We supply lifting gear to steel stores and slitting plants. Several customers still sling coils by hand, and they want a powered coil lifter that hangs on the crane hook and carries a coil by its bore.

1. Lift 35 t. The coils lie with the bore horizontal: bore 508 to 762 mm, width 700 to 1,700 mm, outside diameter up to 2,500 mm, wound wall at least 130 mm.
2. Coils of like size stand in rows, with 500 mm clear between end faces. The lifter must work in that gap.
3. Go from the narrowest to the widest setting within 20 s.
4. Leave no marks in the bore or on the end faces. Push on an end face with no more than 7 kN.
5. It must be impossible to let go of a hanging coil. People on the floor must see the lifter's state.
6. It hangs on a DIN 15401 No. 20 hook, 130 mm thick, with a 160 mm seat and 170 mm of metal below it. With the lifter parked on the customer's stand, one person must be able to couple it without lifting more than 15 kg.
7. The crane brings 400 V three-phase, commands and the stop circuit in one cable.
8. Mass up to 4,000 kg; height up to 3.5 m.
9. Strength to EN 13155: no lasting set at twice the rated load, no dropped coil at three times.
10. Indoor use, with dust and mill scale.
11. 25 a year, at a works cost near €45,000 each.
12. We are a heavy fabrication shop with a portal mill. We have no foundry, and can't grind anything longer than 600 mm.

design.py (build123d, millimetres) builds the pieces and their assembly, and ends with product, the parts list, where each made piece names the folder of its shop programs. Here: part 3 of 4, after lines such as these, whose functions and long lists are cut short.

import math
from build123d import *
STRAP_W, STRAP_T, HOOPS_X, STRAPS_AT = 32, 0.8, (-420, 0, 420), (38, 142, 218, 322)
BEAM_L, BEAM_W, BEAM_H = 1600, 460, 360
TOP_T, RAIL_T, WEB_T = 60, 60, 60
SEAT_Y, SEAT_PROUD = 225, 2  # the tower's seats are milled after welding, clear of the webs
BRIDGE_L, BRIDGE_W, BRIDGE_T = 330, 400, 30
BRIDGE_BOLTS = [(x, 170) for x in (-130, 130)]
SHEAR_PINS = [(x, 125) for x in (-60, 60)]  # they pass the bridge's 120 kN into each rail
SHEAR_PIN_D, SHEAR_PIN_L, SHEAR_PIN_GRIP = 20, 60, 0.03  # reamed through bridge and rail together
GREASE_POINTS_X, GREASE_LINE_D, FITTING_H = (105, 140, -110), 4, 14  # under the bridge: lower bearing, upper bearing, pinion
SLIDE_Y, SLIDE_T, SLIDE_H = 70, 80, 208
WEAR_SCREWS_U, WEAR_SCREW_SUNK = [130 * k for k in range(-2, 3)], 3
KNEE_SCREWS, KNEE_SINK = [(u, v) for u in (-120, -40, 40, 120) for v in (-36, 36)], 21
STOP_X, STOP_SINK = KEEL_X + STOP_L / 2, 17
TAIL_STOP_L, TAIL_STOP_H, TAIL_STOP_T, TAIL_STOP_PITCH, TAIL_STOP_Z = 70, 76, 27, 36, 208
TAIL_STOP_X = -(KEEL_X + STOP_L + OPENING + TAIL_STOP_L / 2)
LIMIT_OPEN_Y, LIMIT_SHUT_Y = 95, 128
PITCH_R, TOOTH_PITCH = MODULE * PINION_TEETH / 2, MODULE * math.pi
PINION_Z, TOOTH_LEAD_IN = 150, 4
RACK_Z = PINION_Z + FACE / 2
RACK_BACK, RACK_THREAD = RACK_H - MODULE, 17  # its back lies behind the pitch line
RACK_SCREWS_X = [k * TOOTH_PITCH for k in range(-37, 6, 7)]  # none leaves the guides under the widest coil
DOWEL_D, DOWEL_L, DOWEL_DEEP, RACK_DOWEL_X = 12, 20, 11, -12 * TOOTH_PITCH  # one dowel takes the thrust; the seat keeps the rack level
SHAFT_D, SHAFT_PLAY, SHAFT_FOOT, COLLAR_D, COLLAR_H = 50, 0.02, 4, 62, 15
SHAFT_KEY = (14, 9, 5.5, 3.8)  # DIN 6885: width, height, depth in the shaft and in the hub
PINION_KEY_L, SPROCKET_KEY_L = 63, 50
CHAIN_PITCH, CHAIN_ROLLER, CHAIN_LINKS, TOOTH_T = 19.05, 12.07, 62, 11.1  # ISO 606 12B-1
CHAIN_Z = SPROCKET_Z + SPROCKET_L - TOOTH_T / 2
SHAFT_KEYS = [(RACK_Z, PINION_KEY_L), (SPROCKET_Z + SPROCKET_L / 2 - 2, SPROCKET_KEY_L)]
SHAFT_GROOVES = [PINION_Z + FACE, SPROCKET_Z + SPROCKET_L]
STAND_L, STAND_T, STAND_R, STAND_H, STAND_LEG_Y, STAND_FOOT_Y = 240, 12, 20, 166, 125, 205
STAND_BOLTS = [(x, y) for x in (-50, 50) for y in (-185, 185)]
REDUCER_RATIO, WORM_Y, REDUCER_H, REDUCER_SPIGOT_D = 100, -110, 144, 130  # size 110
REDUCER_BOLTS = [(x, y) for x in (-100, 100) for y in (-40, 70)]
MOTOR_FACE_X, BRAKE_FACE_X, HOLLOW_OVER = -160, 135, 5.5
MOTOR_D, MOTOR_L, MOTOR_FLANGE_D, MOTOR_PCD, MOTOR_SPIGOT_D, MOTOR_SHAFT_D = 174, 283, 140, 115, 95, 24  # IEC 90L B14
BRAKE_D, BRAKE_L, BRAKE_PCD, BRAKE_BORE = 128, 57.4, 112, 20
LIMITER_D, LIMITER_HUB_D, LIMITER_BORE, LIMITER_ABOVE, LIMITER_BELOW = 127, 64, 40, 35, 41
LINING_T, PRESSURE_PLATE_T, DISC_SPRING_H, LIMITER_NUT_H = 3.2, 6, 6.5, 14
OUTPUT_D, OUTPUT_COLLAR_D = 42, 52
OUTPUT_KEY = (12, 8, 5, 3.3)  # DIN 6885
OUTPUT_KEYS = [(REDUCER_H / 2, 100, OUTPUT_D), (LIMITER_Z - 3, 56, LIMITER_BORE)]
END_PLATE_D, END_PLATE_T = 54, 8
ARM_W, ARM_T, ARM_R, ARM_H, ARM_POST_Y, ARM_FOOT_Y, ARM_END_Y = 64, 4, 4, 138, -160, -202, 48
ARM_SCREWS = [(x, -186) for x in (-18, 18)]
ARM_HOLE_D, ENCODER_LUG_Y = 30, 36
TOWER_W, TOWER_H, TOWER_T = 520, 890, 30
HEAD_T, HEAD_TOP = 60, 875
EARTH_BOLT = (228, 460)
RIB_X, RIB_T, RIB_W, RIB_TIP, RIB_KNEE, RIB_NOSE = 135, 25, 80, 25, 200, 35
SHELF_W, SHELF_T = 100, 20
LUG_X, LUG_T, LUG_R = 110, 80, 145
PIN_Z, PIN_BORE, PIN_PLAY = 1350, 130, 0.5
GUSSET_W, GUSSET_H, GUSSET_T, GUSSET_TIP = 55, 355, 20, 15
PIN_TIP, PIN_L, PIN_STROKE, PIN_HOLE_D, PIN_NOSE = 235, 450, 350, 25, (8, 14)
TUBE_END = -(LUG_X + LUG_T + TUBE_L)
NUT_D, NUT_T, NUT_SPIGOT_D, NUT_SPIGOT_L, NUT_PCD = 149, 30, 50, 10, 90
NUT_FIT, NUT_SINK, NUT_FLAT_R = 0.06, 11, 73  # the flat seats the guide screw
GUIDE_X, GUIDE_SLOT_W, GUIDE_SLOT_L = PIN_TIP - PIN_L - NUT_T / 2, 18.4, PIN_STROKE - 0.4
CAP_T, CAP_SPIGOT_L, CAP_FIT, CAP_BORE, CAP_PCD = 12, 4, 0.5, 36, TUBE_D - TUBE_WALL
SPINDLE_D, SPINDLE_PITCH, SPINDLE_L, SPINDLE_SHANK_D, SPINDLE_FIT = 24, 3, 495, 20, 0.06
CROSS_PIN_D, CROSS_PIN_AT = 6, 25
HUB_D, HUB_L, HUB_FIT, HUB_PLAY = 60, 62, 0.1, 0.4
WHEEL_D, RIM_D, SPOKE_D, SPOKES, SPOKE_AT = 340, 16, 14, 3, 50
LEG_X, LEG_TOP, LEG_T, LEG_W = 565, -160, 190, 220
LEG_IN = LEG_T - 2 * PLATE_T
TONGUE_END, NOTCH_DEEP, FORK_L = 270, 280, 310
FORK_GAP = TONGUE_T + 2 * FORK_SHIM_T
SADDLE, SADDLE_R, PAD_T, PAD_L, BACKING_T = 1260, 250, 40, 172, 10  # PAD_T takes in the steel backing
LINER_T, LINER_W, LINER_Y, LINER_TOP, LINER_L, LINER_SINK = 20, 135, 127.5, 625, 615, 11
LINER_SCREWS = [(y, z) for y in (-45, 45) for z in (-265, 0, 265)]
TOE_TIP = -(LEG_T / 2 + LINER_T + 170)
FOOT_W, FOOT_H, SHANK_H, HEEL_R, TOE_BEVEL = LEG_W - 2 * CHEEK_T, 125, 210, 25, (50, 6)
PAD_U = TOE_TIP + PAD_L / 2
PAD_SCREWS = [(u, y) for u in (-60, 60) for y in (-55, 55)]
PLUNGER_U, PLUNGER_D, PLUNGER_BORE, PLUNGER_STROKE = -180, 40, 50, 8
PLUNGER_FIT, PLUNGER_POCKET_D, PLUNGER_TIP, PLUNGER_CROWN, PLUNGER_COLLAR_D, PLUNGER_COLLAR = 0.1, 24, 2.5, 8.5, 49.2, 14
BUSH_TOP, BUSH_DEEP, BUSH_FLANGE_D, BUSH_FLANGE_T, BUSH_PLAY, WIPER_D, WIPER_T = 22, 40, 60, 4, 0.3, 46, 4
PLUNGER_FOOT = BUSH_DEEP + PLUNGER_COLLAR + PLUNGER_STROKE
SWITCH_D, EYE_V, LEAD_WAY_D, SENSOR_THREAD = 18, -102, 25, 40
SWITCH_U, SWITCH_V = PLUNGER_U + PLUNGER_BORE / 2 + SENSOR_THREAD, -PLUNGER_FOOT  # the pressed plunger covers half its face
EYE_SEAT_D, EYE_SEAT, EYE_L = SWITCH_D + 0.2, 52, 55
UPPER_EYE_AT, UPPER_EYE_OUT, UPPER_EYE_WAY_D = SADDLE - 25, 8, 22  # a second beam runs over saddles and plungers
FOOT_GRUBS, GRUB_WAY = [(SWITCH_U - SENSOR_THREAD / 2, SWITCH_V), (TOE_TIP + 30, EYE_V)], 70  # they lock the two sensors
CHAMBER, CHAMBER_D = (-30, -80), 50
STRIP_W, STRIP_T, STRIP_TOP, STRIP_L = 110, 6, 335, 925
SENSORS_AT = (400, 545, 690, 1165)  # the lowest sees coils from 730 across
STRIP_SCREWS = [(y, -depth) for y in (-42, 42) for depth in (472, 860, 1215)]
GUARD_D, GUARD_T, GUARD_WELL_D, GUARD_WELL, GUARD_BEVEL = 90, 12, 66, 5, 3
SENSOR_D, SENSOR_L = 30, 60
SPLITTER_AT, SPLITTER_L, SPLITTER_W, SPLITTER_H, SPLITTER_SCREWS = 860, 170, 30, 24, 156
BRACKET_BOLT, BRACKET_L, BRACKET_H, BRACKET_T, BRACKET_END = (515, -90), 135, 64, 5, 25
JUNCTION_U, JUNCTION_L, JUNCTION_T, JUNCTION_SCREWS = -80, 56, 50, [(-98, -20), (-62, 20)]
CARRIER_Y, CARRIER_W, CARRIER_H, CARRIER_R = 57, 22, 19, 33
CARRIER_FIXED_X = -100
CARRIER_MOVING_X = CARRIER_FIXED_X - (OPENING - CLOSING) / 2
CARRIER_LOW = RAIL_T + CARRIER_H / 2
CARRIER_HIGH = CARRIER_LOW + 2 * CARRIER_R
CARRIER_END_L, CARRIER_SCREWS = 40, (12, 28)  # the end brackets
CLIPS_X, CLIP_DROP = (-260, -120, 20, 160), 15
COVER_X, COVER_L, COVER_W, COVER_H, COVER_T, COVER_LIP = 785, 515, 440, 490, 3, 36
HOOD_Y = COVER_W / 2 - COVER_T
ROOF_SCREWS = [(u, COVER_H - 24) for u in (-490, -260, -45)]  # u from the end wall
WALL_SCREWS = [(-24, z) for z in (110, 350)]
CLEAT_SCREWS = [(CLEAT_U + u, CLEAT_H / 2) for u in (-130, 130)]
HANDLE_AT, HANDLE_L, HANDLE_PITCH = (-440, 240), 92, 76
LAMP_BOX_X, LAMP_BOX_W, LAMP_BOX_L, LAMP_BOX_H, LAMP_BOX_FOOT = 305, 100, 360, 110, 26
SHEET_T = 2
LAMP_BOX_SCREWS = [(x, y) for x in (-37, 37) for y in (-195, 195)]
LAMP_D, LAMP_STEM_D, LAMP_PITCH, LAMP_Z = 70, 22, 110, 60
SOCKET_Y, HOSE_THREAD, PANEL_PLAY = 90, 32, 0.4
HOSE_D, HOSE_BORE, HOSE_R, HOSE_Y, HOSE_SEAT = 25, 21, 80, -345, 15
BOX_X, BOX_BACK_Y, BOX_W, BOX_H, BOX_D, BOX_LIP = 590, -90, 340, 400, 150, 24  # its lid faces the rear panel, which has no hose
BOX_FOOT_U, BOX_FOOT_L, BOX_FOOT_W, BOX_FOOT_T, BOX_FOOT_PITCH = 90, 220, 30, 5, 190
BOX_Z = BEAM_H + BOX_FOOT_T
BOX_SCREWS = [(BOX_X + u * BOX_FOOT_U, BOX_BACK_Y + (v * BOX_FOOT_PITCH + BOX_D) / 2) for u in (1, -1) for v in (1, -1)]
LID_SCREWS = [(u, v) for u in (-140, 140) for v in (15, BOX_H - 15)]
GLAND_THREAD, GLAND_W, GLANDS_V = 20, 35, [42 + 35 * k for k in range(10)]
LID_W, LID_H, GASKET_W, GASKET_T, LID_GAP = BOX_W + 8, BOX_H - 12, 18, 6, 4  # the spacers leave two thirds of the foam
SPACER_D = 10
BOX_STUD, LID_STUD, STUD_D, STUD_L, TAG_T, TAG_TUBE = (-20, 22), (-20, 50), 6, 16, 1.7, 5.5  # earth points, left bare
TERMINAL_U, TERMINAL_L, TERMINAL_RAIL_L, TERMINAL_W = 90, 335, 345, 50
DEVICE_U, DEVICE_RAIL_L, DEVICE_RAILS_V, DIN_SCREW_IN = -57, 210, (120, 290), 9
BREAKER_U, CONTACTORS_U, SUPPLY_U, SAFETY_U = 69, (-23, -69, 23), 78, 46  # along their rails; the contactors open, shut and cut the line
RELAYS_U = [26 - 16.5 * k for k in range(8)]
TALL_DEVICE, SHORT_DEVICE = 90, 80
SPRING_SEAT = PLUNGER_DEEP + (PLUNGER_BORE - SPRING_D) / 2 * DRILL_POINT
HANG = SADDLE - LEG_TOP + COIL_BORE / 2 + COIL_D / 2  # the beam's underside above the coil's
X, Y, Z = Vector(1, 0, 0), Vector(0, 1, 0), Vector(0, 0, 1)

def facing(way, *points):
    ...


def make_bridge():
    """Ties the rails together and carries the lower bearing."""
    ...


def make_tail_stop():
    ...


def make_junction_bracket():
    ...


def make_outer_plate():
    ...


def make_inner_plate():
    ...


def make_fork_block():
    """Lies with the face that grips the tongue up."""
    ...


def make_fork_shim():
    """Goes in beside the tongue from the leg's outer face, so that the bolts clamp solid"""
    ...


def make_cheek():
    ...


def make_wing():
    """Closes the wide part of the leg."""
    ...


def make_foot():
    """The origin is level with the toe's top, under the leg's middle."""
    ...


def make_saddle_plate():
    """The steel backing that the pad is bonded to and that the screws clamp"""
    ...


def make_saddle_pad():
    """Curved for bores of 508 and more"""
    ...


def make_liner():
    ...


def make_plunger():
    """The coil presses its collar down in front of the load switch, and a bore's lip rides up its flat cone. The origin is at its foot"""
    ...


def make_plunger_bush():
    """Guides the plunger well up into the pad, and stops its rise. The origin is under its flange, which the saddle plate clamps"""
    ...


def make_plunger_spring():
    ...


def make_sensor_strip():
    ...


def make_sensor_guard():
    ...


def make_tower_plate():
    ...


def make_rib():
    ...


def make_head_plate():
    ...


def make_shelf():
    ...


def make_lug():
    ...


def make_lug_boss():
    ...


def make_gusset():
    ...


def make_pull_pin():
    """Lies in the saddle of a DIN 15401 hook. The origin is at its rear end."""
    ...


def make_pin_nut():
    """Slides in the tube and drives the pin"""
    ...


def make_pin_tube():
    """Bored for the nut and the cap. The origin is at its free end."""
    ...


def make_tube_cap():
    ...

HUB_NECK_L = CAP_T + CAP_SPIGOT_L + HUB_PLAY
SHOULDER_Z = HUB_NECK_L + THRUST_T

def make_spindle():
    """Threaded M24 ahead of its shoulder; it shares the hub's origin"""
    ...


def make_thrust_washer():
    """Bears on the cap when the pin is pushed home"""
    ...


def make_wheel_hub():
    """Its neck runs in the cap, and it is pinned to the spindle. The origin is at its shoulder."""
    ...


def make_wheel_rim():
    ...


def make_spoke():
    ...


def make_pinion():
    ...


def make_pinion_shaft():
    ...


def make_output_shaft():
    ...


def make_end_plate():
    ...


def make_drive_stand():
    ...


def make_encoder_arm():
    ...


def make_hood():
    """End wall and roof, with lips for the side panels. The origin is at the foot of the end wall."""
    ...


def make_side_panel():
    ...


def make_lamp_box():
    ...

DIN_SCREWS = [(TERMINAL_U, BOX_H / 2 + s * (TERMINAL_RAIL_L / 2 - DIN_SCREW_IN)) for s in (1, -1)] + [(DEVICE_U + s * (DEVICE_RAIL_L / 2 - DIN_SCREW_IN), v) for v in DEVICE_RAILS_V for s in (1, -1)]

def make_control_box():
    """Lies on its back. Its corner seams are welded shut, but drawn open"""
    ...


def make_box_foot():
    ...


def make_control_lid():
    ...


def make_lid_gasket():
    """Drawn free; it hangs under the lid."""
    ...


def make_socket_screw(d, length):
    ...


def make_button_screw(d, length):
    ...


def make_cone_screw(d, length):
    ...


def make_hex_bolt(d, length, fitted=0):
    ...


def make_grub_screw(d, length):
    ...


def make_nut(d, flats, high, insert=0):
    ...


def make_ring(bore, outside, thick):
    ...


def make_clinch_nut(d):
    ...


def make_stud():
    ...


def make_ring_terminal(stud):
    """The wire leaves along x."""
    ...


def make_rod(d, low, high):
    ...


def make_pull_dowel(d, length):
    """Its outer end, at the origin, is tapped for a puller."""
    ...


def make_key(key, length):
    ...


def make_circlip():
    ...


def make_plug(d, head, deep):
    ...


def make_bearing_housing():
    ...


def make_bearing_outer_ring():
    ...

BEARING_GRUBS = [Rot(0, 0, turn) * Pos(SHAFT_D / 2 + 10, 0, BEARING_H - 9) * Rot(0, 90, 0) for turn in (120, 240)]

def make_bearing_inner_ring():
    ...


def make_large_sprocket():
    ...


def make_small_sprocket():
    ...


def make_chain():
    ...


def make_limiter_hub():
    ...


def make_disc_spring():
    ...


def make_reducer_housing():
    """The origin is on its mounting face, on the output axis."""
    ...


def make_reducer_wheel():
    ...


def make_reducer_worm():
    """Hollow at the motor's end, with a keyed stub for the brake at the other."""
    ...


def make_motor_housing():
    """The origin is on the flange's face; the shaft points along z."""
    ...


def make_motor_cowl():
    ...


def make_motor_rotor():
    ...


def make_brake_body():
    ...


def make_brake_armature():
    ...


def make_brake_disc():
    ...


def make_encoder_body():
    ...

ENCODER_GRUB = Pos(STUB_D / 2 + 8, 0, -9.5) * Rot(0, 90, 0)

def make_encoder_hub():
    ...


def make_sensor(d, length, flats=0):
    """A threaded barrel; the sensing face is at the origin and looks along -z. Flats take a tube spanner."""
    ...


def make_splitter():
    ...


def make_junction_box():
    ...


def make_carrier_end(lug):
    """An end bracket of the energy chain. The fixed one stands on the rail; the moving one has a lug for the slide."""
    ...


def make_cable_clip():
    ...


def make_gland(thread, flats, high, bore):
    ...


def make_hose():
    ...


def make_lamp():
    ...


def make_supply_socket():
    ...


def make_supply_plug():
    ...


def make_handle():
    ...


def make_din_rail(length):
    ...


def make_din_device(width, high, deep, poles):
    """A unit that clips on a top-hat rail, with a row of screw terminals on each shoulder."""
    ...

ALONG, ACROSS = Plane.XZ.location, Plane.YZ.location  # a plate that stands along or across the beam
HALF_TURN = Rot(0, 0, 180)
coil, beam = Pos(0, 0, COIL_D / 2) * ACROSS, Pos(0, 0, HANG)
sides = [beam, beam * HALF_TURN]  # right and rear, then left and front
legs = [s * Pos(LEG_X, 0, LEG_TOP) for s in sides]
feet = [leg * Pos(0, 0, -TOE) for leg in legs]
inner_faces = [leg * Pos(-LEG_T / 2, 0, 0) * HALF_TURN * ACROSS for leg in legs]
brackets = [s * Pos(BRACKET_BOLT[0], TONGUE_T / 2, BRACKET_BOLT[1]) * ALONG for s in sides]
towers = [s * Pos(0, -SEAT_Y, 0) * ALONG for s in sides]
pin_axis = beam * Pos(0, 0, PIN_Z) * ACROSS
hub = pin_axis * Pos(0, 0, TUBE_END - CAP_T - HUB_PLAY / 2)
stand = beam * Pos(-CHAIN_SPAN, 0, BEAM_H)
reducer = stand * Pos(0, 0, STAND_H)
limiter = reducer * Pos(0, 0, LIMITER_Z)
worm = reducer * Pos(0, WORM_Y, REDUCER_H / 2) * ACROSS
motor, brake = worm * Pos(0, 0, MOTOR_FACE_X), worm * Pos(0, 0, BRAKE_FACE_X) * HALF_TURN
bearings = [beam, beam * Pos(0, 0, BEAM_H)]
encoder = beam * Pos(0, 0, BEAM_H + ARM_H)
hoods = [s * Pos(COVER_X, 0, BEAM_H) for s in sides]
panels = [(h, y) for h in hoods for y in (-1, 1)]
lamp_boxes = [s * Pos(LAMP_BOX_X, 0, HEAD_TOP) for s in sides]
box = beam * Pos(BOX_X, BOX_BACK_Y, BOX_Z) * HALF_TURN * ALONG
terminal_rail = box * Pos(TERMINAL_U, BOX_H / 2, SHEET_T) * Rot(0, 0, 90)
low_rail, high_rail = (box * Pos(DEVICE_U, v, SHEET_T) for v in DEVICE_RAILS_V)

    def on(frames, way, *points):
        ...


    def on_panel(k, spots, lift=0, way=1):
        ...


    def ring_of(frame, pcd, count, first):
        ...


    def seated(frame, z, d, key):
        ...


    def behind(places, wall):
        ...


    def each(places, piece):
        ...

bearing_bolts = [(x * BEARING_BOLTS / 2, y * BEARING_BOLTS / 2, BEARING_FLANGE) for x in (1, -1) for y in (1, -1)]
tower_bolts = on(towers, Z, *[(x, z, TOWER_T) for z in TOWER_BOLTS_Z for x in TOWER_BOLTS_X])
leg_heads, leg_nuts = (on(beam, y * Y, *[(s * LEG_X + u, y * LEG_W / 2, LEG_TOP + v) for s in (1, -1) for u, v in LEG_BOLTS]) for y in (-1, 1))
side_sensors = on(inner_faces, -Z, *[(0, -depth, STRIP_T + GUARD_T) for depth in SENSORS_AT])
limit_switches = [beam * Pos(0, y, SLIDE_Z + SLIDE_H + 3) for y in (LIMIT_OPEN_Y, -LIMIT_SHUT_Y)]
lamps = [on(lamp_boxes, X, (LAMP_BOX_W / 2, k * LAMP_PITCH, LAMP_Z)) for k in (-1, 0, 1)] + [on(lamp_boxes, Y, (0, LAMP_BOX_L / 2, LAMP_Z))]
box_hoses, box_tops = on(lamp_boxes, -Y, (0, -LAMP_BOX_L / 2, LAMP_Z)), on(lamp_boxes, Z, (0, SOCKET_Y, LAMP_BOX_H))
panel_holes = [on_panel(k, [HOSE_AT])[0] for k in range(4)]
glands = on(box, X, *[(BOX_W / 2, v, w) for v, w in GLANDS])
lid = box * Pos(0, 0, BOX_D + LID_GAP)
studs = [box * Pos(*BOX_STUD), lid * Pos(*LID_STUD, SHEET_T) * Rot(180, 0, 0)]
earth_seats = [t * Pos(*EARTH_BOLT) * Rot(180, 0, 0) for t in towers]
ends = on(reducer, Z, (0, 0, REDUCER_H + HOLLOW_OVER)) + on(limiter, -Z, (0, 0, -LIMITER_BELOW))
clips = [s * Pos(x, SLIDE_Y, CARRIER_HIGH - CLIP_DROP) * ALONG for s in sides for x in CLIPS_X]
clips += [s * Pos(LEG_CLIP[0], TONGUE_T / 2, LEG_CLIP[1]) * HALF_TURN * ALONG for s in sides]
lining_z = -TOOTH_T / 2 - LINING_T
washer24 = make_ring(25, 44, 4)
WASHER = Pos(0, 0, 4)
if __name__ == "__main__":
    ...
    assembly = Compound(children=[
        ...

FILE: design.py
        *each(on(sides, Y, *[(x, SLIDE_Y + SLIDE_T, RACK_Z) for x in RACK_SCREWS_X]), make_cone_screw(10, 80)),  # Rack screw
        *each(on(sides, Y, (RACK_DOWEL_X, PITCH_R + RACK_BACK - DOWEL_L / 2, RACK_Z)), make_rod(DOWEL_D, 0, DOWEL_L)),  # Rack dowel
        *each([s * Pos(TAIL_STOP_X, SLIDE_Y, TAIL_STOP_Z) * ALONG for s in sides], make_tail_stop()),  # Tail stop
        *each(on(sides, -Y, *[(TAIL_STOP_X + k * TAIL_STOP_PITCH / 2, SLIDE_Y - TAIL_STOP_T + STOP_SINK, TAIL_STOP_Z) for k in (1, -1)]), make_socket_screw(16, 35)),  # Tail stop screw
        *each([s * Pos(CARRIER_FIXED_X, CARRIER_Y, CARRIER_LOW) * ALONG for s in sides], make_carrier_end(lug=False)),  # Carrier foot
        *each([s * Pos(CARRIER_MOVING_X, CARRIER_Y, CARRIER_HIGH) * ALONG for s in sides], make_carrier_end(lug=True)),  # Carrier end
        *each(on(sides, -Z, *[(CARRIER_FIXED_X - s, CARRIER_Y, 0) for s in CARRIER_SCREWS]), make_cone_screw(5, 65)),  # Carrier foot screw
        *each(on(sides, -Y, *[(CARRIER_MOVING_X - s, SLIDE_Y - 4, CARRIER_HIGH - CLIP_DROP) for s in CARRIER_SCREWS]), make_button_screw(5, 12)),  # Carrier end screw
        *each(clips, make_cable_clip()),  # Cable clip
        *each([c * Pos(0, 0, 2) for c in clips], make_button_screw(5, 10)),  # Clip screw
        *each([b * Pos(0, 0, -BRACKET_T) for b in brackets], make_junction_bracket()),  # Junction bracket
        *each(on(brackets, -Z, (0, 0, -BRACKET_T)), make_hex_bolt(16, 25)),  # Bracket bolt
        *each(brackets, make_junction_box()),  # Junction box
        *each(on(brackets, Z, *[(u, v, JUNCTION_T) for u, v in JUNCTION_SCREWS]), make_socket_screw(5, 55)),  # Junction screw
        *each([leg * Pos(LEG_IN / 2, 0, 0) * ACROSS for leg in legs], make_outer_plate()),  # Outer plate
        *each([leg * Pos(-LEG_T / 2, 0, 0) * ACROSS for leg in legs], make_inner_plate()),  # Inner plate
        *each([leg * t * Pos(0, LEG_W / 2, 0) * ALONG for leg in legs for t in (Location(), HALF_TURN)], make_fork_block()),  # Fork block
        *each([leg * t * Pos(0, FORK_GAP / 2, 0) * ALONG for leg in legs for t in (Location(), HALF_TURN)], make_fork_shim()),  # Fork shim
        *each([leg * t * Pos(0, LEG_W / 2, -FORK_L) * ALONG for leg in legs for t in (Location(), HALF_TURN)], make_cheek()),  # Cheek
        *each([leg * t * ACROSS for leg in legs for t in (Location(), HALF_TURN)], make_wing()),  # Wing
        *each([f * ALONG for f in feet], make_foot()),  # Foot
        *each([f * Pos(PAD_U, 0, 0) for f in feet], make_saddle_plate()),  # Saddle plate
        *each([f * Pos(PAD_U, 0, BACKING_T) for f in feet], make_saddle_pad()),  # Saddle pad
        *each(on(feet, Z, *[(PAD_U + u, y, BACKING_T) for u, y in PAD_SCREWS]), make_socket_screw(10, 25)),  # Pad screw
        *each([f * Pos(PLUNGER_U, 0, 0) for f in feet], make_plunger_bush()),  # Plunger bush
        *each([f * Pos(PLUNGER_U, 0, BUSH_TOP - WIPER_T) for f in feet], make_ring(PLUNGER_D - PLUNGER_FIT, WIPER_D, WIPER_T)),  # Plunger wiper
        *each([f * Pos(PLUNGER_U, 0, -PLUNGER_FOOT) for f in feet], make_plunger()),  # Plunger
        *each([f * Pos(PLUNGER_U, 0, -SPRING_SEAT) for f in feet], make_plunger_spring()),  # Plunger spring
        *each(on(feet, X, (PLUNGER_U + PLUNGER_BORE / 2 + 1, 0, SWITCH_V)), make_sensor(SWITCH_D, 50, flats=13)),  # Load switch
        *each(on(feet, X, (TOE_TIP + 5, 0, EYE_V)), make_sensor(SWITCH_D, EYE_L)),  # Light barrier
        *each(on(inner_faces, -Z, (0, -UPPER_EYE_AT, STRIP_T + UPPER_EYE_OUT)), make_sensor(SWITCH_D, EYE_L)),  # Upper light barrier
        *each(on(inner_faces, Z, (0, -UPPER_EYE_AT, STRIP_T)), make_nut(SWITCH_D, 24, 4)),  # Barrier nut
        *each(on(feet, -Y, *[(u, -SWITCH_D / 2 - 12, v) for u, v in FOOT_GRUBS]), make_grub_screw(8, 12)),  # Sensor grub screw
        *each([p for f in feet for y in (1, -1) for p in on(f, y * Y, (CHAMBER[0], y * FOOT_W / 2, CHAMBER[1]))], make_plug(CHAMBER_D + 0.8, 60, 14)),  # Chamber plug
        *each(on(feet, X, (LEG_IN / 2, 0, SWITCH_V)), make_plug(LEAD_WAY_D + 0.6, 32, 12)),  # Heel plug
        *each([f * Pos(y * LINER_Y, -LINER_TOP - LINER_L / 2, 0) for f in inner_faces for y in (1, -1)], make_liner()),  # Liner
        *each(on(inner_faces, Z, *[(s * LINER_Y + y, z - LINER_TOP - LINER_L / 2, LINER_T - LINER_SINK) for s in (1, -1) for y, z in LINER_SCREWS]), make_socket_screw(8, 20)),  # Liner screw
        *each(inner_faces, make_sensor_strip()),  # Sensor strip
        *each(on(inner_faces, Z, *[(0, -depth, STRIP_T) for depth in SENSORS_AT]), make_sensor_guard()),  # Sensor guard
        *each(side_sensors, make_sensor(SENSOR_D, SENSOR_L)),  # Side sensor
        *each([p * Pos(0, 0, STRIP_T + GUARD_T) for p in side_sensors], make_nut(SENSOR_D, 36, 5)),  # Side sensor nut
        *each(on(inner_faces, Z, *[(y, z, STRIP_T) for y, z in STRIP_SCREWS]), make_button_screw(6, 16)),  # Strip screw
        *each([f * Pos(0, -SPLITTER_AT, 0) * Rot(0, 180, 0) for f in inner_faces], make_splitter()),  # Splitter
        *each(on(inner_faces, -Z, *[(0, s * SPLITTER_SCREWS / 2 - SPLITTER_AT, 8 - SPLITTER_H) for s in (1, -1)]), make_socket_screw(4, 20)),  # Splitter screw
        *each([p * WASHER for p in leg_heads], make_hex_bolt(24, 260, fitted=212)),  # Leg bolt
        *each(leg_heads + leg_nuts, washer24),  # Leg washer
        *each([p * WASHER for p in leg_nuts], make_nut(24, 36, 21.5, insert=7)),  # Leg nut
        beam * Pos(0, 0, -BRIDGE_T) * make_bridge(),  # Bridge-1
        *each(on(sides, -Z, *[(x, y, -BRIDGE_T) for x, y in BRIDGE_BOLTS]), make_hex_bolt(16, 55)),  # Bridge bolt
        *each(on(sides, Z, *[(x, y, -BRIDGE_T) for x, y in SHEAR_PINS]), make_pull_dowel(SHEAR_PIN_D, SHEAR_PIN_L)),  # Bridge dowel
        *each(on(beam, Z, *[(x, 0, 0) for x in GREASE_POINTS_X]), make_gland(10, 11, FITTING_H, GREASE_LINE_D)),  # Grease fitting
        *each(bearings, make_bearing_housing()),  # Bearing housing
        *each(bearings, make_bearing_outer_ring()),  # Bearing outer ring
        *each(bearings, make_bearing_inner_ring()),  # Bearing inner ring
        *each([b * g for b in bearings for g in BEARING_GRUBS], make_grub_screw(10, 10)),  # Bearing grub screw
        *each(on(bearings, Z, *bearing_bolts), make_socket_screw(14, 35)),  # Bearing screw
        beam * make_pinion_shaft(),  # Pinion shaft-1
        beam * Pos(0, 0, PINION_Z) * make_pinion(),  # Pinion-1

        seated(beam, SHAFT_KEYS[0][0], SHAFT_D, SHAFT_KEY) * make_key(SHAFT_KEY, PINION_KEY_L),  # Pinion key-1
        seated(beam, SHAFT_KEYS[1][0], SHAFT_D, SHAFT_KEY) * make_key(SHAFT_KEY, SPROCKET_KEY_L),  # Sprocket key-1
        *each([beam * Pos(0, 0, z) * HALF_TURN for z in SHAFT_GROOVES], make_circlip()),  # Circlip
        beam * Pos(0, 0, CHAIN_Z) * make_large_sprocket(),  # Large sprocket-1
        limiter * make_chain(),  # Chain-1
        stand * make_drive_stand(),  # Drive stand-1
        *each(on(stand, Z, *[(x, y, STAND_T) for x, y in STAND_BOLTS]), make_ring(13, 24, 2.5)),  # Stand washer
        *each(on(stand, Z, *[(x, y, STAND_T + 2.5) for x, y in STAND_BOLTS]), make_socket_screw(12, 35)),  # Stand screw
        reducer * make_reducer_housing(),  # Reducer housing-1
        reducer * make_reducer_wheel(),  # Reducer wheel-1
        worm * make_reducer_worm(),  # Reducer worm-1
        *each(on(reducer, Z, *[(x, y, REDUCER_H) for x, y in REDUCER_BOLTS]), make_socket_screw(12, 160)),  # Reducer screw
        motor * make_motor_housing(),  # Motor housing-1
        motor * make_motor_cowl(),  # Motor cowl-1
        motor * make_motor_rotor(),  # Motor rotor-1
        *each(ring_of(motor * Pos(0, 0, 10), MOTOR_PCD, 4, 45), make_hex_bolt(8, 20)),  # Motor bolt
        brake * make_brake_body(),  # Brake body-1
        brake * make_brake_armature(),  # Brake armature-1
        brake * make_brake_disc(),  # Brake disc-1
        *each(ring_of(brake * Pos(0, 0, BRAKE_L), BRAKE_PCD, 3, 90), make_socket_screw(6, 70)),  # Brake screw
        reducer * make_output_shaft(),  # Output shaft-1
        seated(reducer, OUTPUT_KEYS[0][0], OUTPUT_D, OUTPUT_KEY) * make_key(OUTPUT_KEY, OUTPUT_KEYS[0][1]),  # Wheel key-1
        seated(reducer, OUTPUT_KEYS[1][0], LIMITER_BORE, OUTPUT_KEY) * make_key(OUTPUT_KEY, OUTPUT_KEYS[1][1]),  # Limiter key-1
        *each(ends, make_end_plate()),  # End plate
        *each([p * Pos(0, 0, END_PLATE_T) for p in ends], make_hex_bolt(12, 30)),  # End bolt
        limiter * make_limiter_hub(),  # Limiter hub-1
        *each([limiter * Pos(0, 0, z) for z in (TOOTH_T / 2, lining_z)], make_ring(LIMITER_HUB_D + 0.1, LIMITER_D, LINING_T)),  # Limiter lining
        limiter * make_small_sprocket(),  # Limiter sprocket-1
        limiter * Pos(0, 0, lining_z - PRESSURE_PLATE_T) * make_ring(LIMITER_HUB_D + 0.1, LIMITER_D, PRESSURE_PLATE_T),  # Limiter plate-1
        limiter * Pos(0, 0, lining_z - PRESSURE_PLATE_T - DISC_SPRING_H) * make_disc_spring(),  # Limiter spring-1
        limiter * Pos(0, 0, lining_z - PRESSURE_PLATE_T - DISC_SPRING_H - LIMITER_NUT_H) * make_nut(LIMITER_HUB_D, 85, LIMITER_NUT_H),  # Limiter nut-1
        beam * Pos(0, 0, BEAM_H) * make_encoder_arm(),  # Encoder arm-1
        *each(on(beam, Z, *[(x, y, BEAM_H + ARM_T) for x, y in ARM_SCREWS]), make_socket_screw(8, 16)),  # Arm screw
        encoder * make_encoder_body(),  # Encoder body-1
        encoder * make_encoder_hub(),  # Encoder hub-1
        encoder * ENCODER_GRUB * make_grub_screw(4, 8),  # Encoder grub screw-1
        *each(on(encoder, Z, (0, ENCODER_LUG_Y, 2), (0, -ENCODER_LUG_Y, 2)), make_socket_screw(4, 6)),  # Encoder screw
        *each(limit_switches, make_sensor(18, 88)),  # Travel switch
        *each([beam * Pos(0, y, BEAM_H) for y in (LIMIT_OPEN_Y, -LIMIT_SHUT_Y)], make_nut(18, 24, 4)),  # Travel switch nut
        *each(towers, make_tower_plate()),  # Tower plate
        *each([s * Pos(x * RIB_X - RIB_T / 2, SEAT_Y + TOWER_T, 0) * ACROSS for s in reversed(sides) for x in (1, -1)], make_rib()),  # Rib
        *each(tower_bolts, washer24),  # Tower washer
        *each([p * WASHER for p in tower_bolts], make_hex_bolt(24, 70)),  # Tower bolt
        *each(on(towers, Z, (*EARTH_BOLT, TOWER_T)), make_hex_bolt(16, 50)),  # Earth bolt
        earth_seats[0] * Rot(0, 0, -90) * make_ring_terminal(16),  # Frame tag-1
        *each([earth_seats[0] * Pos(0, 0, TAG_T), earth_seats[1]], make_nut(16, 24, 14.8)),  # Earth nut
        beam * Pos(0, 0, HEAD_TOP - HEAD_T) * make_head_plate(),  # Head plate-1
        *each([s * Pos(TOWER_W / 2, 0, HEAD_TOP - SHELF_T) for s in sides], make_shelf()),  # Shelf
        *each([s * Pos(LUG_X, 0, PIN_Z) * ACROSS for s in sides], make_lug()),  # Lug
        *each([s * Pos(LUG_X + LUG_T, GUSSET_T / 2, HEAD_TOP) * ALONG for s in sides], make_gusset()),  # Gusset
        pin_axis * Pos(0, 0, LUG_X + LUG_T) * make_lug_boss(),  # Lug boss-1
        pin_axis * Pos(0, 0, TUBE_END) * make_pin_tube(),  # Pin tube-1
        pin_axis * Pos(0, 0, PIN_TIP - PIN_L) * make_pull_pin(),  # Pull pin-1
        pin_axis * Pos(0, 0, PIN_TIP - PIN_L - NUT_T) * make_pin_nut(),  # Pin nut-1
        *each(ring_of(pin_axis * Pos(0, 0, PIN_TIP - PIN_L - NUT_T + NUT_SINK) * Rot(180, 0, 0), NUT_PCD, 4, 45), make_socket_screw(10, 35)),  # Nut screw
        on(beam, Y, (GUIDE_X, NUT_FLAT_R, PIN_Z))[0] * make_socket_screw(12, 20),  # Guide screw-1
        pin_axis * Pos(0, 0, TUBE_END - CAP_T) * make_tube_cap(),  # Tube cap-1
        *each(ring_of(pin_axis * Pos(0, 0, TUBE_END - CAP_T) * Rot(180, 0, 0), CAP_PCD, 4, 45), make_socket_screw(8, 25)),  # Cap screw
        hub * make_wheel_hub(),  # Wheel hub-1
        hub * Pos(0, 0, -SPOKE_AT) * make_wheel_rim(),  # Wheel rim-1
        *each([p * Rot(0, 90, 0) for p in ring_of(hub * Pos(0, 0, -SPOKE_AT), HUB_D, SPOKES, 0)], make_spoke()),  # Spoke
        hub * make_spindle(),  # Spindle-1
        hub * Pos(0, 0, HUB_NECK_L) * make_thrust_washer(),  # Thrust washer-1
        on(hub, Y, (0, -HUB_D / 2, -CROSS_PIN_AT))[0] * make_ring(CROSS_PIN_D - 2.4, CROSS_PIN_D, HUB_D),  # Cross pin-1
        box * make_control_box(),  # Control box-1
        *each([beam * Pos(BOX_X + u * BOX_FOOT_U, BOX_BACK_Y + BOX_D / 2, BEAM_H) for u in (1, -1)], make_box_foot()),  # Box foot
        *each(on(beam, Z, *[(x, y, BOX_Z) for x, y in BOX_SCREWS]), make_button_screw(8, 20)),  # Box screw
        *each(on(box, -Z, *[(u, v, BOX_D - SHEET_T) for u, v in LID_SCREWS], *[(u, v, 0) for u, v in DIN_SCREWS]), make_clinch_nut(5)),  # Clinch nut
        lid * make_control_lid(),  # Control lid-1
        lid * make_lid_gasket(),  # Lid gasket-1
        *each([lid * Pos(u, v, -LID_GAP) for u, v in LID_SCREWS], make_ring(5.3, SPACER_D, LID_GAP)),  # Lid spacer
        *each(on(lid, Z, *[(u, v, SHEET_T) for u, v in LID_SCREWS]), make_button_screw(5, 12)),  # Lid screw
        *each(studs, make_stud()),  # Earth stud
        *each([p * Pos(0, 0, SHEET_T) for p in studs], make_ring_terminal(STUD_D)),  # Stud tag
        *each([p * Pos(0, 0, SHEET_T + TAG_T) for p in studs], make_nut(STUD_D, 10, 5.2)),  # Stud nut
        *each(glands, make_gland(GLAND_THREAD, 25, 27, 13)),  # Cable gland
        *each(behind(glands, SHEET_T), make_nut(GLAND_THREAD, 26, 6)),  # Gland nut
        terminal_rail * make_din_rail(TERMINAL_RAIL_L),  # Terminal rail-1
        *each([low_rail, high_rail], make_din_rail(DEVICE_RAIL_L)),  # Device rail
        *each(on(box, Z, *[(u, v, SHEET_T + 1) for u, v in DIN_SCREWS]), make_button_screw(5, 8)),  # Rail screw
        terminal_rail * make_din_device(TERMINAL_L, TERMINAL_W, 55, 40),  # Terminal strip-1
        high_rail * Pos(BREAKER_U, 0, 0) * make_din_device(45, TALL_DEVICE, 90, 3),  # Motor breaker-1
        *each([high_rail * Pos(u, 0, 0) for u in CONTACTORS_U], make_din_device(45, SHORT_DEVICE, 95, 4)),  # Contactor
        low_rail * Pos(SUPPLY_U, 0, 0) * make_din_device(40, TALL_DEVICE, 105, 5),  # Power supply-1
        low_rail * Pos(SAFETY_U, 0, 0) * make_din_device(22.5, TALL_DEVICE, 110, 3),  # Safety relay-1
        *each([low_rail * Pos(u, 0, 0) for u in RELAYS_U], make_din_device(16, SHORT_DEVICE, 75, 2)),  # Relay
        *each(hoods, make_hood()),  # Hood
        *each([p for k in range(4) for p in on_panel(k, ROOF_SCREWS + WALL_SCREWS, -2 * COVER_T, -1)], make_clinch_nut(6)),  # Hood nut
        *each([h * Pos(0, y * HOOD_Y + (COVER_T if y > 0 else 0), 0) * ALONG for h, y in panels], make_side_panel()),  # Side panel
        *each([p for k in range(4) for p in on_panel(k, ROOF_SCREWS + WALL_SCREWS + CLEAT_SCREWS)], make_button_screw(6, 12)),  # Panel screw
        *each([h * Pos(HANDLE_AT[0], y * COVER_W / 2, HANDLE_AT[1]) * Rot(-90 * y, 0, 0) for h, y in panels], make_handle()),  # Handle
        *each([p for k in range(4) for p in on_panel(k, [(HANDLE_AT[0], HANDLE_AT[1] + s * HANDLE_PITCH / 2) for s in (1, -1)], -COVER_T, -1)], make_button_screw(5, 12)),  # Handle screw
        *each(lamp_boxes, make_lamp_box()),  # Lamp box
        *each(on(lamp_boxes, Z, *[(x, y, SHEET_T) for x, y in LAMP_BOX_SCREWS]), make_button_screw(6, 12)),  # Lamp box screw
        *each(lamps[0], make_lamp()),  # Red lamp
        *each(lamps[1], make_lamp()),  # Blue lamp
        *each(lamps[2], make_lamp()),  # White lamp
        *each(lamps[3], make_lamp()),  # Amber lamp
        *each(behind([row[k] for k in (0, 1) for row in lamps], SHEET_T), make_nut(LAMP_STEM_D, 28, 6)),  # Lamp nut
        *each(box_hoses + panel_holes[::2], make_gland(HOSE_THREAD, 38, 35, HOSE_D)),  # Hose fitting
        *each([s * Pos(LAMP_BOX_X, 0, 0) for s in sides], make_hose()),  # Hose
        *each(panel_holes[1::2] + box_tops[1:], make_plug(HOSE_THREAD, 38, 11)),  # Blanking plug
        box_tops[0] * make_supply_socket(),  # Supply socket-1
        box_tops[0] * make_supply_plug(),  # Supply plug-1
        *each(behind(box_hoses + box_tops, SHEET_T) + behind(panel_holes, COVER_T), make_nut(HOSE_THREAD, 41, 7)),  # Hose nut
    ])

    def some(name, *numbers):
        return [f"{name}-{n}" for n in numbers]

    def span(name, last, first=1):
        return some(name, *range(first, last + 1))

    def half(side, **counts):
        """The copies on one side, from their number on each side."""
        return [copy for name, n in counts.items() for copy in span(name.replace("_", " "), n * side, n * (side - 1) + 1)]

    def made(material, finish, *names):
        return {name: {"folder": name.lower().replace(" ", "_"), "material": material, "finish": finish} for name in names}

    def unit(name, finish, material, grams, *threads, **more):
        return {"bought": name, "finish": finish, "material": material, "grams": grams, **({"threads": list(threads)} if threads else {}), **more}

    def male(d, pitch, start, end):
        return {"male": True, "d": d, "pitch": pitch, "from": [0, 0, start], "to": [0, 0, end]}

    def female(d, pitch, start, end, at=(0, 0)):
        return {"male": False, "d": d, "pitch": pitch, "from": [*at, start], "to": [*at, end]}

    def tapped_at(d, pitch, place, start, end):
        return {"male": False, "d": d, "pitch": pitch, "from": [round(c, 3) for c in (place * Pos(0, 0, start)).position], "to": [round(c, 3) for c in (place * Pos(0, 0, end)).position]}

    def at(x, y, z):
        return [x, y, HANG + z]

    def put(names, way=None, travel=100, **more):
        return {"put": [names] if isinstance(names, str) else names, **({"from": list(way), "travel": travel} if way else {}), **more}

    def group(name, *steps):
        return {"group": name, "steps": list(steps)}

    def fitted(steps):
        return [c for step in steps for c in (fitted(step["steps"]) if "group" in step else step["put"]) if c[0] != "@"]

    def lead(d, *points, finish="black rubber"):
        """A cable along straight runs. A fourth figure is a bend's radius; a name changes the body that carries it."""
        body, spots, through = "frame", [], []
        for p in points:
            if isinstance(p, str):
                body = p
            else:
                spots.append((body, Vector(at(*p[:3])), p[3] if len(p) > 3 else 3.3 * d))
        ways = [(b[1] - a[1]).normalized() for a, b in zip(spots, spots[1:])]
        for (body, p, r), before, after in zip(spots, ways[:1] + ways, ways + ways[-1:]):
            turn = math.radians(before.get_angle(after)) / 2
            marks = [(p - before * r * math.tan(turn), before)]
            if turn > 0.4:
                marks += [(p + (after - before).normalized() * r * (1 / math.cos(turn) - 1), (before + after).normalized())]
            if turn > 0.01:
                marks += [(p + after * r * math.tan(turn), after)]
            through += [[body, [round(c, 2) for c in q], [round(c, 3) for c in way]] for q, way in marks if not through or (q - Vector(through[-1][1])).length > 0.5]
        return {"d": d, "finish": finish, "through": through}

    S355, S235, DC01 = "structural steel S355", "mild steel S235", "steel DC01"
    CREAM, BLACK, GREY, BLUE, EARTH = "#d6c59c paint", "#1c1c1e plastic", "#b9bcc0 plastic", "#3f6a94 paint", "#8fbf2f plastic"
    REDUCER, MOTOR = "worm gear reducer, size 110, 100:1, hollow shaft 42, IEC 90 B14", "motor IEC 90L B14, 400 V 1.5 kW 1420 rpm 3.5 A, IP55"
    BRAKE, LIMITER = "spring-applied brake 16 N m, 24 V 1.25 A", "friction torque limiter 127, 250 N m, with 12B-1 sprocket of 25 teeth"
    BEARING, ENCODER = "flange bearing unit UCF210", "multi-turn absolute encoder 58, blind hollow shaft 12, 24 V"
    CONNECTOR = "circular connector M32, 24 poles, 400 V 10 A, IP67, with cable gland and strain relief"
    SIDES = ((1, X, Y), (2, -X, -Y))  # number, outward along the beam, and the side that its slide lies on
    LEGS = ("right leg", "left leg")

    pieces = {
        "Crane hook": {"bought": "crane hook DIN 15401 No. 20", "finish": "#17181a paint", "material": "steel", "prop": True},
        "Coil": {"bought": "steel coil 1470 x 890, bore 508", "finish": "#8791a0 paint", "material": "steel", "prop": True},
        "Coil hoop": {"bought": "steel strapping 32 x 0.8, round the coil", "finish": "#17181a paint", "material": "steel", "prop": True, "flexible": True},
        "Coil strap": {"bought": "steel strapping 32 x 0.8, through the bore", "finish": "#17181a paint", "material": "steel", "prop": True, "flexible": True},
        **made(S355, "#34363c paint", "Foot"),
        **made(S355, CREAM, "Top plate", "Rail", "Web", "Keel", "Cleat", "Bridge", "Stop block", "Tail stop", "Knee block", "Tongue", "Outer plate", "Inner plate", "Fork block",
               "Cheek", "Wing", "Tower plate", "Rib", "Head plate", "Shelf", "Lug", "Gusset", "Lug boss", "Pin tube", "Tube cap", "Saddle plate"),
        **made(S355, CREAM, "Slide bar", "Mouth frame"),  # fine-grain steel S460N to EN 10025-3, listed as its nearest grade
        **made(S235, CREAM, "Junction bracket", "Sensor strip", "Sensor guard", "Drive stand", "Encoder arm", "Wheel hub", "Wheel rim", "Spoke"),
        **made(DC01, "#8fa6b5 paint", "Hood"),
        **made(DC01, "#37393b paint", "Side panel"),
        **made(DC01, CREAM, "Lamp box"),
        **made(DC01, "#c5c7c4 paint", "Control box", "Control lid", "Box foot"),
        **made("PA6", "#2b2d30 plastic", "Wear bar"),
        **made("TPU", "#7d8496 plastic", "Saddle pad", "Liner"),  # cast polyurethane, 95 Shore A
        **made("steel C45", "blackened steel", "Rack", "End plate", "Spindle"),
        **made("case-hardening steel 16MnCr5", "steel", "Pinion"),
        **made("alloy steel 42CrMo4", "steel", "Pinion shaft", "Output shaft", "Pull pin"),
        **made("stainless steel 304", "stainless steel", "Plunger", "Plunger spring", "Base shim", "Side shim", "Fork shim"),
        **made("phosphor bronze", "bronze", "Guide channel", "Plunger bush", "Pin nut", "Thrust washer"),
        # Screws are class 8.8, and those of the tower and the knees 10.9. All that have no lock nut get thread lock, which isn't listed
        **{name: {"bought": size} for size, names in {
            "ISO4762 M20x120": ["Knee screw"], "ISO4762 M16x35": ["Stop screw", "Tail stop screw"], "ISO4762 M14x35": ["Bearing screw"], "ISO4762 M12x160": ["Reducer screw"], "ISO10642 M10x80": ["Rack screw"],
            "ISO4762 M12x35": ["Stand screw"], "ISO4762 M12x20": ["Guide screw"], "ISO10642 M10x70": ["Channel screw"], "ISO10642 M8x70": ["Lower bar screw", "Upper bar screw"], "ISO4762 M10x35": ["Nut screw"], "ISO4762 M10x25": ["Pad screw"],
            "ISO4762 M8x25": ["Cap screw"], "ISO4762 M8x20": ["Liner screw"], "ISO4762 M8x16": ["Arm screw"], "ISO4762 M6x70": ["Brake screw"], "ISO4762 M5x55": ["Junction screw"],
            "ISO10642 M5x65": ["Carrier foot screw"], "ISO4762 M4x20": ["Splitter screw"], "ISO4762 M4x6": ["Encoder screw"], "ISO7380 M8x20": ["Box screw"], "ISO7380 M6x16": ["Strip screw"],
            "ISO7380 M6x12": ["Panel screw", "Lamp box screw"], "ISO7380 M5x12": ["Carrier end screw", "Handle screw", "Lid screw"], "ISO7380 M5x10": ["Clip screw"], "ISO7380 M5x8": ["Rail screw"],
            "ISO4017 M16x55": ["Bridge bolt"], "ISO4017 M12x30": ["End bolt"], "ISO4017 M8x20": ["Motor bolt"], "ISO7089 M12": ["Stand washer"],
            "ISO4026 M10x10": ["Bearing grub screw"], "ISO4026 M8x12": ["Sensor grub screw"], "ISO4026 M4x8": ["Encoder grub screw"], "CLINCH M5": ["Clinch nut"],
            "CLINCH M6": ["Hood nut"], "STUD M6x16": ["Earth stud"], "ISO4032 M6": ["Stud nut"], "ISO4032 M16": ["Earth nut"], "ISO2338 12x20": ["Rack dowel"]}.items() for name in names},
        **{name: {"bought": size, "finish": "blackened steel"} for name, size in {
            "Tower bolt": "ISO4017 M24x70", "Tower washer": "ISO7089 M24", "Leg washer": "ISO7089 M24", "Leg nut": "ISO7040 M24", "Earth bolt": "ISO4017 M16x50", "Bracket bolt": "ISO4017 M16x25"}.items()},
        "Leg bolt": unit("fitted bolt DIN 609 M24 x 260, class 10.9", "blackened steel", "steel", 1110, male(24, 3, -212, -260)),
        "Grease nipple": unit("grease nipple DIN 71412 A, M10 x 1", "zinc steel", "steel", 6, male(10, 1, 0, -5.5)),
        "Grease fitting": unit("straight tube fitting M10 x 1, for grease line 4", "zinc steel", "steel", 12, male(10, 1, 0, -11)),
        "Plunger wiper": unit("press-in rod wiper 40 x 46 x 4", "black rubber", "rubber NBR", 3),
        "Pinion key": unit("parallel key DIN 6885 A 14 x 9 x 63", "steel", "steel", 59),
        "Sprocket key": unit("parallel key DIN 6885 A 14 x 9 x 50", "steel", "steel", 46),
        "Wheel key": unit("parallel key DIN 6885 A 12 x 8 x 100", "steel", "steel", 73),
        "Limiter key": unit("parallel key DIN 6885 A 12 x 8 x 56", "steel", "steel", 40),
        "Bridge dowel": unit("hardened dowel pin with extraction thread ISO 8735 20 m6 x 60", "steel", "steel", 137),
        "Cross pin": unit("slotted spring pin ISO 8752 6 x 60", "blackened steel", "spring steel", 8),
        "Circlip": unit("circlip DIN 471 50 x 2", "blackened steel", "spring steel", 10, flexible=True),
        "Bearing housing": unit(BEARING, "#2f6b4f paint", "cast iron", 1670),
        "Bearing outer ring": unit(BEARING, "steel", "steel", 429),
        "Bearing inner ring": unit(BEARING, "steel", "steel", 351, *[tapped_at(10, 1.5, g, -4, -10) for g in BEARING_GRUBS]),
        "Large sprocket": unit("sprocket 12B-1, 38 teeth, C45, hub 100 x 56, bore 50 with keyway", "blackened steel", "steel", 5250),
        "Chain": unit("roller chain ISO 606 12B-1, 62 links", "blackened steel", "steel", 1360),
        "Reducer housing": unit(REDUCER, BLUE, "cast iron", 25000, *[tapped_at(6, 1, p, 0, -16) for p in ring_of(Pos(BRAKE_FACE_X, WORM_Y, REDUCER_H / 2) * ACROSS, BRAKE_PCD, 3, 30)]),
        "Reducer wheel": unit(REDUCER, "bronze", "bronze", 7400),
        "Reducer worm": unit(REDUCER, "steel", "steel", 2600),
        "Motor housing": unit(MOTOR, BLUE, "aluminium", 10500, *[tapped_at(8, 1.25, p, 0, -14) for p in ring_of(Location(), MOTOR_PCD, 4, 45)]),
        "Motor cowl": unit(MOTOR, BLUE, "steel", 450),
        "Motor rotor": unit(MOTOR, "steel", "steel", 4050),
        "Brake body": unit(BRAKE, "zinc steel", "steel", 2574),
        "Brake armature": unit(BRAKE, "steel", "steel", 626),
        "Brake disc": unit(BRAKE, "#4a4038 plastic", "aluminium", 255),
        "Limiter hub": unit(LIMITER, "blackened steel", "steel", 2100, male(LIMITER_HUB_D, 2, lining_z - PRESSURE_PLATE_T, -LIMITER_BELOW)),
        "Limiter lining": unit(LIMITER, "#4a4038 plastic", "phenolic laminate", 55),
        "Limiter sprocket": unit(LIMITER, "steel", "steel", 1200),
        "Limiter plate": unit(LIMITER, "steel", "steel", 440),
        "Limiter spring": unit(LIMITER, "blackened steel", "spring steel", 350),
        "Limiter nut": unit(LIMITER, "blackened steel", "steel", 330, female(LIMITER_HUB_D, 2, 0, LIMITER_NUT_H)),
        "Encoder body": unit(ENCODER, "aluminium", "aluminium", 300),
        "Encoder hub": unit(ENCODER, "stainless steel", "stainless steel", 70, tapped_at(4, 0.7, ENCODER_GRUB, -1, -8)),
        "Travel switch": unit("inductive proximity switch M18 x 1, flush, range 5, 24 V, make contact", "nickel", "brass", 90, male(18, 1, 1, 80)),  # on while it sees the slide
        "Travel switch nut": unit("lock nut M18 x 1", "nickel", "brass", 8, female(18, 1, 0, 4)),
        "Load switch": unit("inductive proximity switch M18 x 1, short, flush, range 5, 24 V, break contact", "nickel", "brass", 55, male(18, 1, 1, 42)),  # a broken wire counts as loaded
        "Light barrier": unit("through-beam photocell M18 x 1, 24 V", "nickel", "brass", 55),  # one sends and one receives; listed as one piece
        "Upper light barrier": unit("through-beam photocell M18 x 1, 24 V", "nickel", "brass", 55, male(18, 1, 1, EYE_L - 8)),
        "Barrier nut": unit("lock nut M18 x 1", "nickel", "brass", 8, female(18, 1, 0, 4)),
        "Side sensor": unit("inductive proximity switch M30 x 1.5, range 15, 24 V", "#202024 plastic", "brass", 160, male(30, 1.5, 1, 52)),
        "Side sensor nut": unit("lock nut M30 x 1.5", "nickel", "brass", 18, female(30, 1.5, 0, 5)),
        "Splitter": unit("sensor distribution box, eight M8 ports and trunk, 24 V, IP67", "#e0b020 plastic", "PA6", 130),
        "Junction box": unit("junction box 56 x 56 x 50 with two M12 sockets, IP67", BLACK, "aluminium", 220),
        "Carrier foot": unit("fixed end bracket for energy chain 12, with captive M5 nuts", BLACK, "PA6", 14, *[tapped_at(5, 0.8, p, 0, -5.5) for p in facing(-Y, *[(-s, -CARRIER_H / 2, 0) for s in CARRIER_SCREWS])]),
        "Carrier end": unit("moving end bracket for energy chain 12", BLACK, "PA6", 16),
        "Cable clip": unit("P-clip for 6.5 cable", BLACK, "PA6", 1),
        "Chamber plug": unit("rubber hole plug 50", "black rubber", "rubber EPDM", 16),
        "Heel plug": unit("rubber hole plug 25", "black rubber", "rubber EPDM", 5),
        "Lid gasket": unit("self-adhesive foam gasket, EPDM, 18 x 6", "black foam", "foam", 20),
        "Lid spacer": unit("aluminium round spacer M5 x 4, plain, outside 10", "aluminium", "aluminium", 1),
        "Stud tag": unit("bare ring terminal 6 mm2, M6", "tin", "copper", 2),
        "Frame tag": unit("bare ring terminal 6 mm2, M16", "tin", "copper", 7),
        "Cable gland": unit("cable gland M20 x 1.5, IP68", GREY, "PA6", 11, male(GLAND_THREAD, 1.5, 0, -11)),
        "Gland nut": unit("gland nut M20 x 1.5", GREY, "PA6", 2, female(GLAND_THREAD, 1.5, 0, 6)),
        "Hose": unit("corrugated cable conduit 25", BLACK, "PA6", 45),
        "Hose fitting": unit("conduit fitting M32 x 1.5, IP66", BLACK, "PA6", 25, male(HOSE_THREAD, 1.5, 0, -11)),
        "Blanking plug": unit("blanking plug M32 x 1.5", BLACK, "PA6", 7, male(HOSE_THREAD, 1.5, 0, -11)),
        "Hose nut": unit("gland nut M32 x 1.5", BLACK, "PA6", 5, female(HOSE_THREAD, 1.5, 0, 7)),
        "Supply socket": unit(CONNECTOR, "nickel", "brass", 150, male(HOSE_THREAD, 1.5, 0, -14), male(36, 1, 10, 24)),
        "Supply plug": unit(CONNECTOR, BLACK, "brass", 260, female(36, 1, 10, 24)),
        **{f"{name} lamp": unit(f"LED signal lamp 70, {name.lower()}, 24 V 2 W, IP65", f"{colour} plastic", "PC", 70, male(LAMP_STEM_D, 1.5, 0, -24))
           for name, colour in (("Red", "#c8281e"), ("Blue", "#2c5fb0"), ("White", "#e8e8e4"), ("Amber", "#e8801c"))},
        "Lamp nut": unit("lamp nut M22 x 1.5", BLACK, "PA6", 2, female(LAMP_STEM_D, 1.5, 0, 6)),
        "Handle": unit("bow handle 92, holes 76 apart", "chrome", "zinc", 150, *[female(5, 0.8, 0, 12, (0, s * HANDLE_PITCH / 2)) for s in (1, -1)]),
        "Terminal rail": unit("top-hat rail EN 60715 35 x 7.5, 345 long", "zinc steel", "steel", 130),
        "Device rail": unit("top-hat rail EN 60715 35 x 7.5, 210 long", "zinc steel", "steel", 76),
        "Terminal strip": unit("rail terminal strip, 40 poles, 2.5 mm2, 800 V 24 A, with earth terminals and end clamps", GREY, "PA6", 600),
        "Motor breaker": unit("motor protection circuit breaker 400 V, 2.5 to 4 A", GREY, "PA6", 340),
        "Contactor": unit("contactor 400 V 9 A AC-3, coil 24 V, with mirror and auxiliary contacts", GREY, "PA6", 350),
        "Power supply": unit("rail power supply 400 V to 24 V 5 A, fused", "aluminium", "aluminium", 650),
        "Safety relay": unit("two-channel safety relay 24 V, with feedback loop, three contacts 6 A", "#e0b020 plastic", "PA6", 200),
        "Relay": unit("rail relay 24 V, four force-guided contacts 6 A", "#d88a2a plastic", "PA6", 70),
    }

    pieces["Top plate"]["threads"] = [female(18, 1, 0, TOP_T, (0, y)) for y in (LIMIT_OPEN_Y, -LIMIT_SHUT_Y)]
    pieces["Bridge"]["threads"] = [female(10, 1, 0, BRIDGE_T, (x, 0)) for x in GREASE_POINTS_X]
    pieces["Sensor strip"]["threads"] = [female(18, 1, 0, STRIP_T, (0, -UPPER_EYE_AT))]
    pieces["Sensor guard"]["threads"] = [female(30, 1.5, 0, GUARD_T - GUARD_WELL)]
    pieces["Spindle"]["threads"] = [male(SPINDLE_D, SPINDLE_PITCH, SHOULDER_Z, SHOULDER_Z + SPINDLE_L)]
    pieces["Pin nut"]["threads"] = [female(SPINDLE_D, SPINDLE_PITCH, 0, NUT_T + NUT_SPIGOT_L)]

    def leg_copies(n):
        return half(n, Slide_bar=1, Knee_block=1, Knee_screw=len(KNEE_SCREWS), Tongue=1, Rack=1, Rack_screw=len(RACK_SCREWS_X), Rack_dowel=1, Tail_stop=1, Tail_stop_screw=2, Carrier_end=1, Carrier_end_screw=2, Cable_clip=len(CLIPS_X), Clip_screw=len(CLIPS_X),
                    Junction_bracket=1, Bracket_bolt=1, Junction_box=1, Junction_screw=2, Outer_plate=1, Inner_plate=1, Fork_block=2, Fork_shim=2, Cheek=2, Wing=2, Foot=1,
                    Saddle_plate=1, Saddle_pad=1, Pad_screw=4, Plunger_bush=1, Plunger_wiper=1, Plunger_spring=1, Upper_light_barrier=1, Barrier_nut=1,
                    Load_switch=1, Light_barrier=1, Sensor_grub_screw=2, Chamber_plug=2, Heel_plug=1, Liner=2, Liner_screw=12, Sensor_strip=1, Sensor_guard=4, Side_sensor=4, Side_sensor_nut=4, Strip_screw=6, Splitter=1,
                    Splitter_screw=2, Leg_bolt=6, Leg_washer=6, Leg_nut=6) + half(n + 2, Leg_washer=6) + half(n + 2 * len(CLIPS_X), Cable_clip=1, Clip_screw=1)

    moving = {
        **{LEGS[n - 1]: leg_copies(n) for n in (1, 2)},
        "right plunger": ["Plunger-1"], "left plunger": ["Plunger-2"],
        "pinion": ["Pinion shaft-1", "Pinion-1", "Pinion key-1", "Sprocket key-1", "Large sprocket-1", "Encoder hub-1", *span("Circlip", 2), *span("Bearing inner ring", 2), *span("Bearing grub screw", 4), "Encoder grub screw-1"],
        "output": ["Reducer wheel-1", "Output shaft-1", "Wheel key-1", "Limiter key-1", "Limiter hub-1", "Limiter sprocket-1", "Limiter plate-1", "Limiter spring-1", "Limiter nut-1", *half(1, Limiter_lining=2, End_plate=2, End_bolt=2)],
        "rotor": ["Motor rotor-1", "Reducer worm-1", "Brake disc-1"],
        "pin": ["Pull pin-1", "Pin nut-1", "Guide screw-1", *span("Nut screw", 4)],
        "handwheel": ["Wheel hub-1", "Wheel rim-1", "Spindle-1", "Thrust washer-1", "Cross pin-1", *span("Spoke", SPOKES)],
        "coil": half(1, Coil=1, Coil_hoop=len(HOOPS_X), Coil_strap=len(STRAPS_AT)),
    }

    welds = [("Head plate-1", c) for c in half(1, Lug=2, Shelf=2, Gusset=2)] + [("Lug-1", "Lug boss-1"), ("Lug-2", "Pin tube-1")] + [("Top plate-1", c) for c in half(1, Web=2, Keel=2, Mouth_frame=2, Cleat=4)]
    welds += [("Control box-1", c) for c in span("Box foot", 2)] + [(spoke, part) for spoke in span("Spoke", SPOKES) for part in ("Wheel hub-1", "Wheel rim-1")]
    joins = [["Terminal strip-1", "Terminal rail-1", "snap"]] + [["Cross pin-1", c, "press"] for c in ("Wheel hub-1", "Spindle-1")]
    joins += [[c, "Control box-1", "press"] for c in span("Clinch nut", 10) + ["Earth stud-1"]] + [["Earth stud-2", "Control lid-1", "press"], ["Lid gasket-1", "Control lid-1", "glue"]]
    joins += [[c, "Device rail-2", "snap"] for c in half(1, Motor_breaker=1, Contactor=len(CONTACTORS_U))] + [[c, "Device rail-1", "snap"] for c in half(1, Power_supply=1, Safety_relay=1, Relay=len(RELAYS_U))]
    bars = span("Guide channel", 4) + span("Wear bar", 4)
    shim_backs = span("Guide channel", 4) + span("Web", 2) + some("Keel", 2, 1)  # polyamide grows, so the wear bars' shims are bonded to the steel behind them
    joins += [[f"Side shim-{k}", back, "glue"] for k, back in enumerate(shim_backs, 1)]
    for n in (1, 2):
        welds += [(f"Web-{n}", f"Rail-{n}"), (f"Slide bar-{n}", f"Knee block-{n}"), (f"Knee block-{n}", f"Tongue-{n}"), (f"Lug-{n}", f"Gusset-{n}")]
        welds += [(f"Mouth frame-{n}", c) for c in half(1, Web=2, Rail=2)] + [(f"Tower plate-{n}", c) for c in half(n, Rib=2)] + [(f"Sensor strip-{n}", c) for c in half(n, Sensor_guard=4)]
        welds += [(plate, c) for plate in half(n, Outer_plate=1, Inner_plate=1) for c in half(n, Fork_block=2, Cheek=2, Wing=2, Foot=1)] + [(f"Foot-{n}", c) for c in half(n, Cheek=2)]
        welds += zip(half(n, Fork_block=2), half(n, Cheek=2))  # bevelled butt seams, ground flush
        joins += [[c, f"Foot-{n}", "press"] for c in half(n, Chamber_plug=2, Heel_plug=1)] + [[c, f"Hood-{n}", "press"] for c in half(n, Hood_nut=10)]
        joins += [[f"Rack dowel-{n}", f"Slide bar-{n}", "press"]] + [[c, part, "press"] for c in half(n, Bridge_dowel=2) for part in ("Bridge-1", f"Rail-{n}")]
        joins += [[f"Saddle pad-{n}", f"Saddle plate-{n}", "glue"], [f"Plunger wiper-{n}", f"Plunger bush-{n}", "press"]]
        joins += [[f"Hose-{n}", c, "press"] for c in some("Hose fitting", n, n + 2)] + [[f"Circlip-{n}", "Pinion shaft-1", "snap"]]  # claws in the fittings hold the corrugated hose, drawn smooth
    joins += [[a, b, "weld"] for a, b in welds]  # MAG, to full depth in the load's path but for the knee blocks; bevels and beads aren't drawn

    # Order of assembly
    grubs = [put(f"Bearing grub screw-{n}", g.z_axis.direction, 20) for n, g in enumerate(BEARING_GRUBS * 2, 1)]
    order = [put("Top plate-1"), put(span("Keel", 2), -Z), put(span("Web", 2), -Z), put(span("Rail", 2), -Z), *[put(f"Mouth frame-{n}", out) for n, out, _ in SIDES], put(span("Cleat", 4), Z)]

    for n, out, rear in SIDES:
        order += [put(f"Stop block-{n}", path=[list(-Z * 5), list(out * BEAM_L / 2)]), put(half(n, Stop_screw=2), -Z, 300)]
        for k, way, up in ((n, out, Z), (n + 2, out, -Z), (n + 4, -out, Z), (n + 6, -out, -Z)):
            way_in = [list(Z - rear * 20 if up == Z else -Z * 60), list(way * BEAM_L / 2)]
            on_bar, on_beam = ([put(f"Side shim-{k}", rear * up.Z)], []) if way == out else ([], [put(f"Side shim-{k}", path=way_in)])
            order += [*on_beam, group(f"way {k}", put(bars[k - 1]), *on_bar, put(f"Base shim-{k}", -up)), put(f"@way {k}", path=way_in)]
        order += [put(half(n + 2, Grease_nipple=2), rear)]
    row = 2 * len(WEAR_SCREWS_U)
    order += [put(half(1, Channel_screw=row, Lower_bar_screw=row, Grease_nipple=4), -Z), put(half(2, Channel_screw=row) + span("Upper bar screw", row) + some("Grease nipple", 9, 10), Z)]
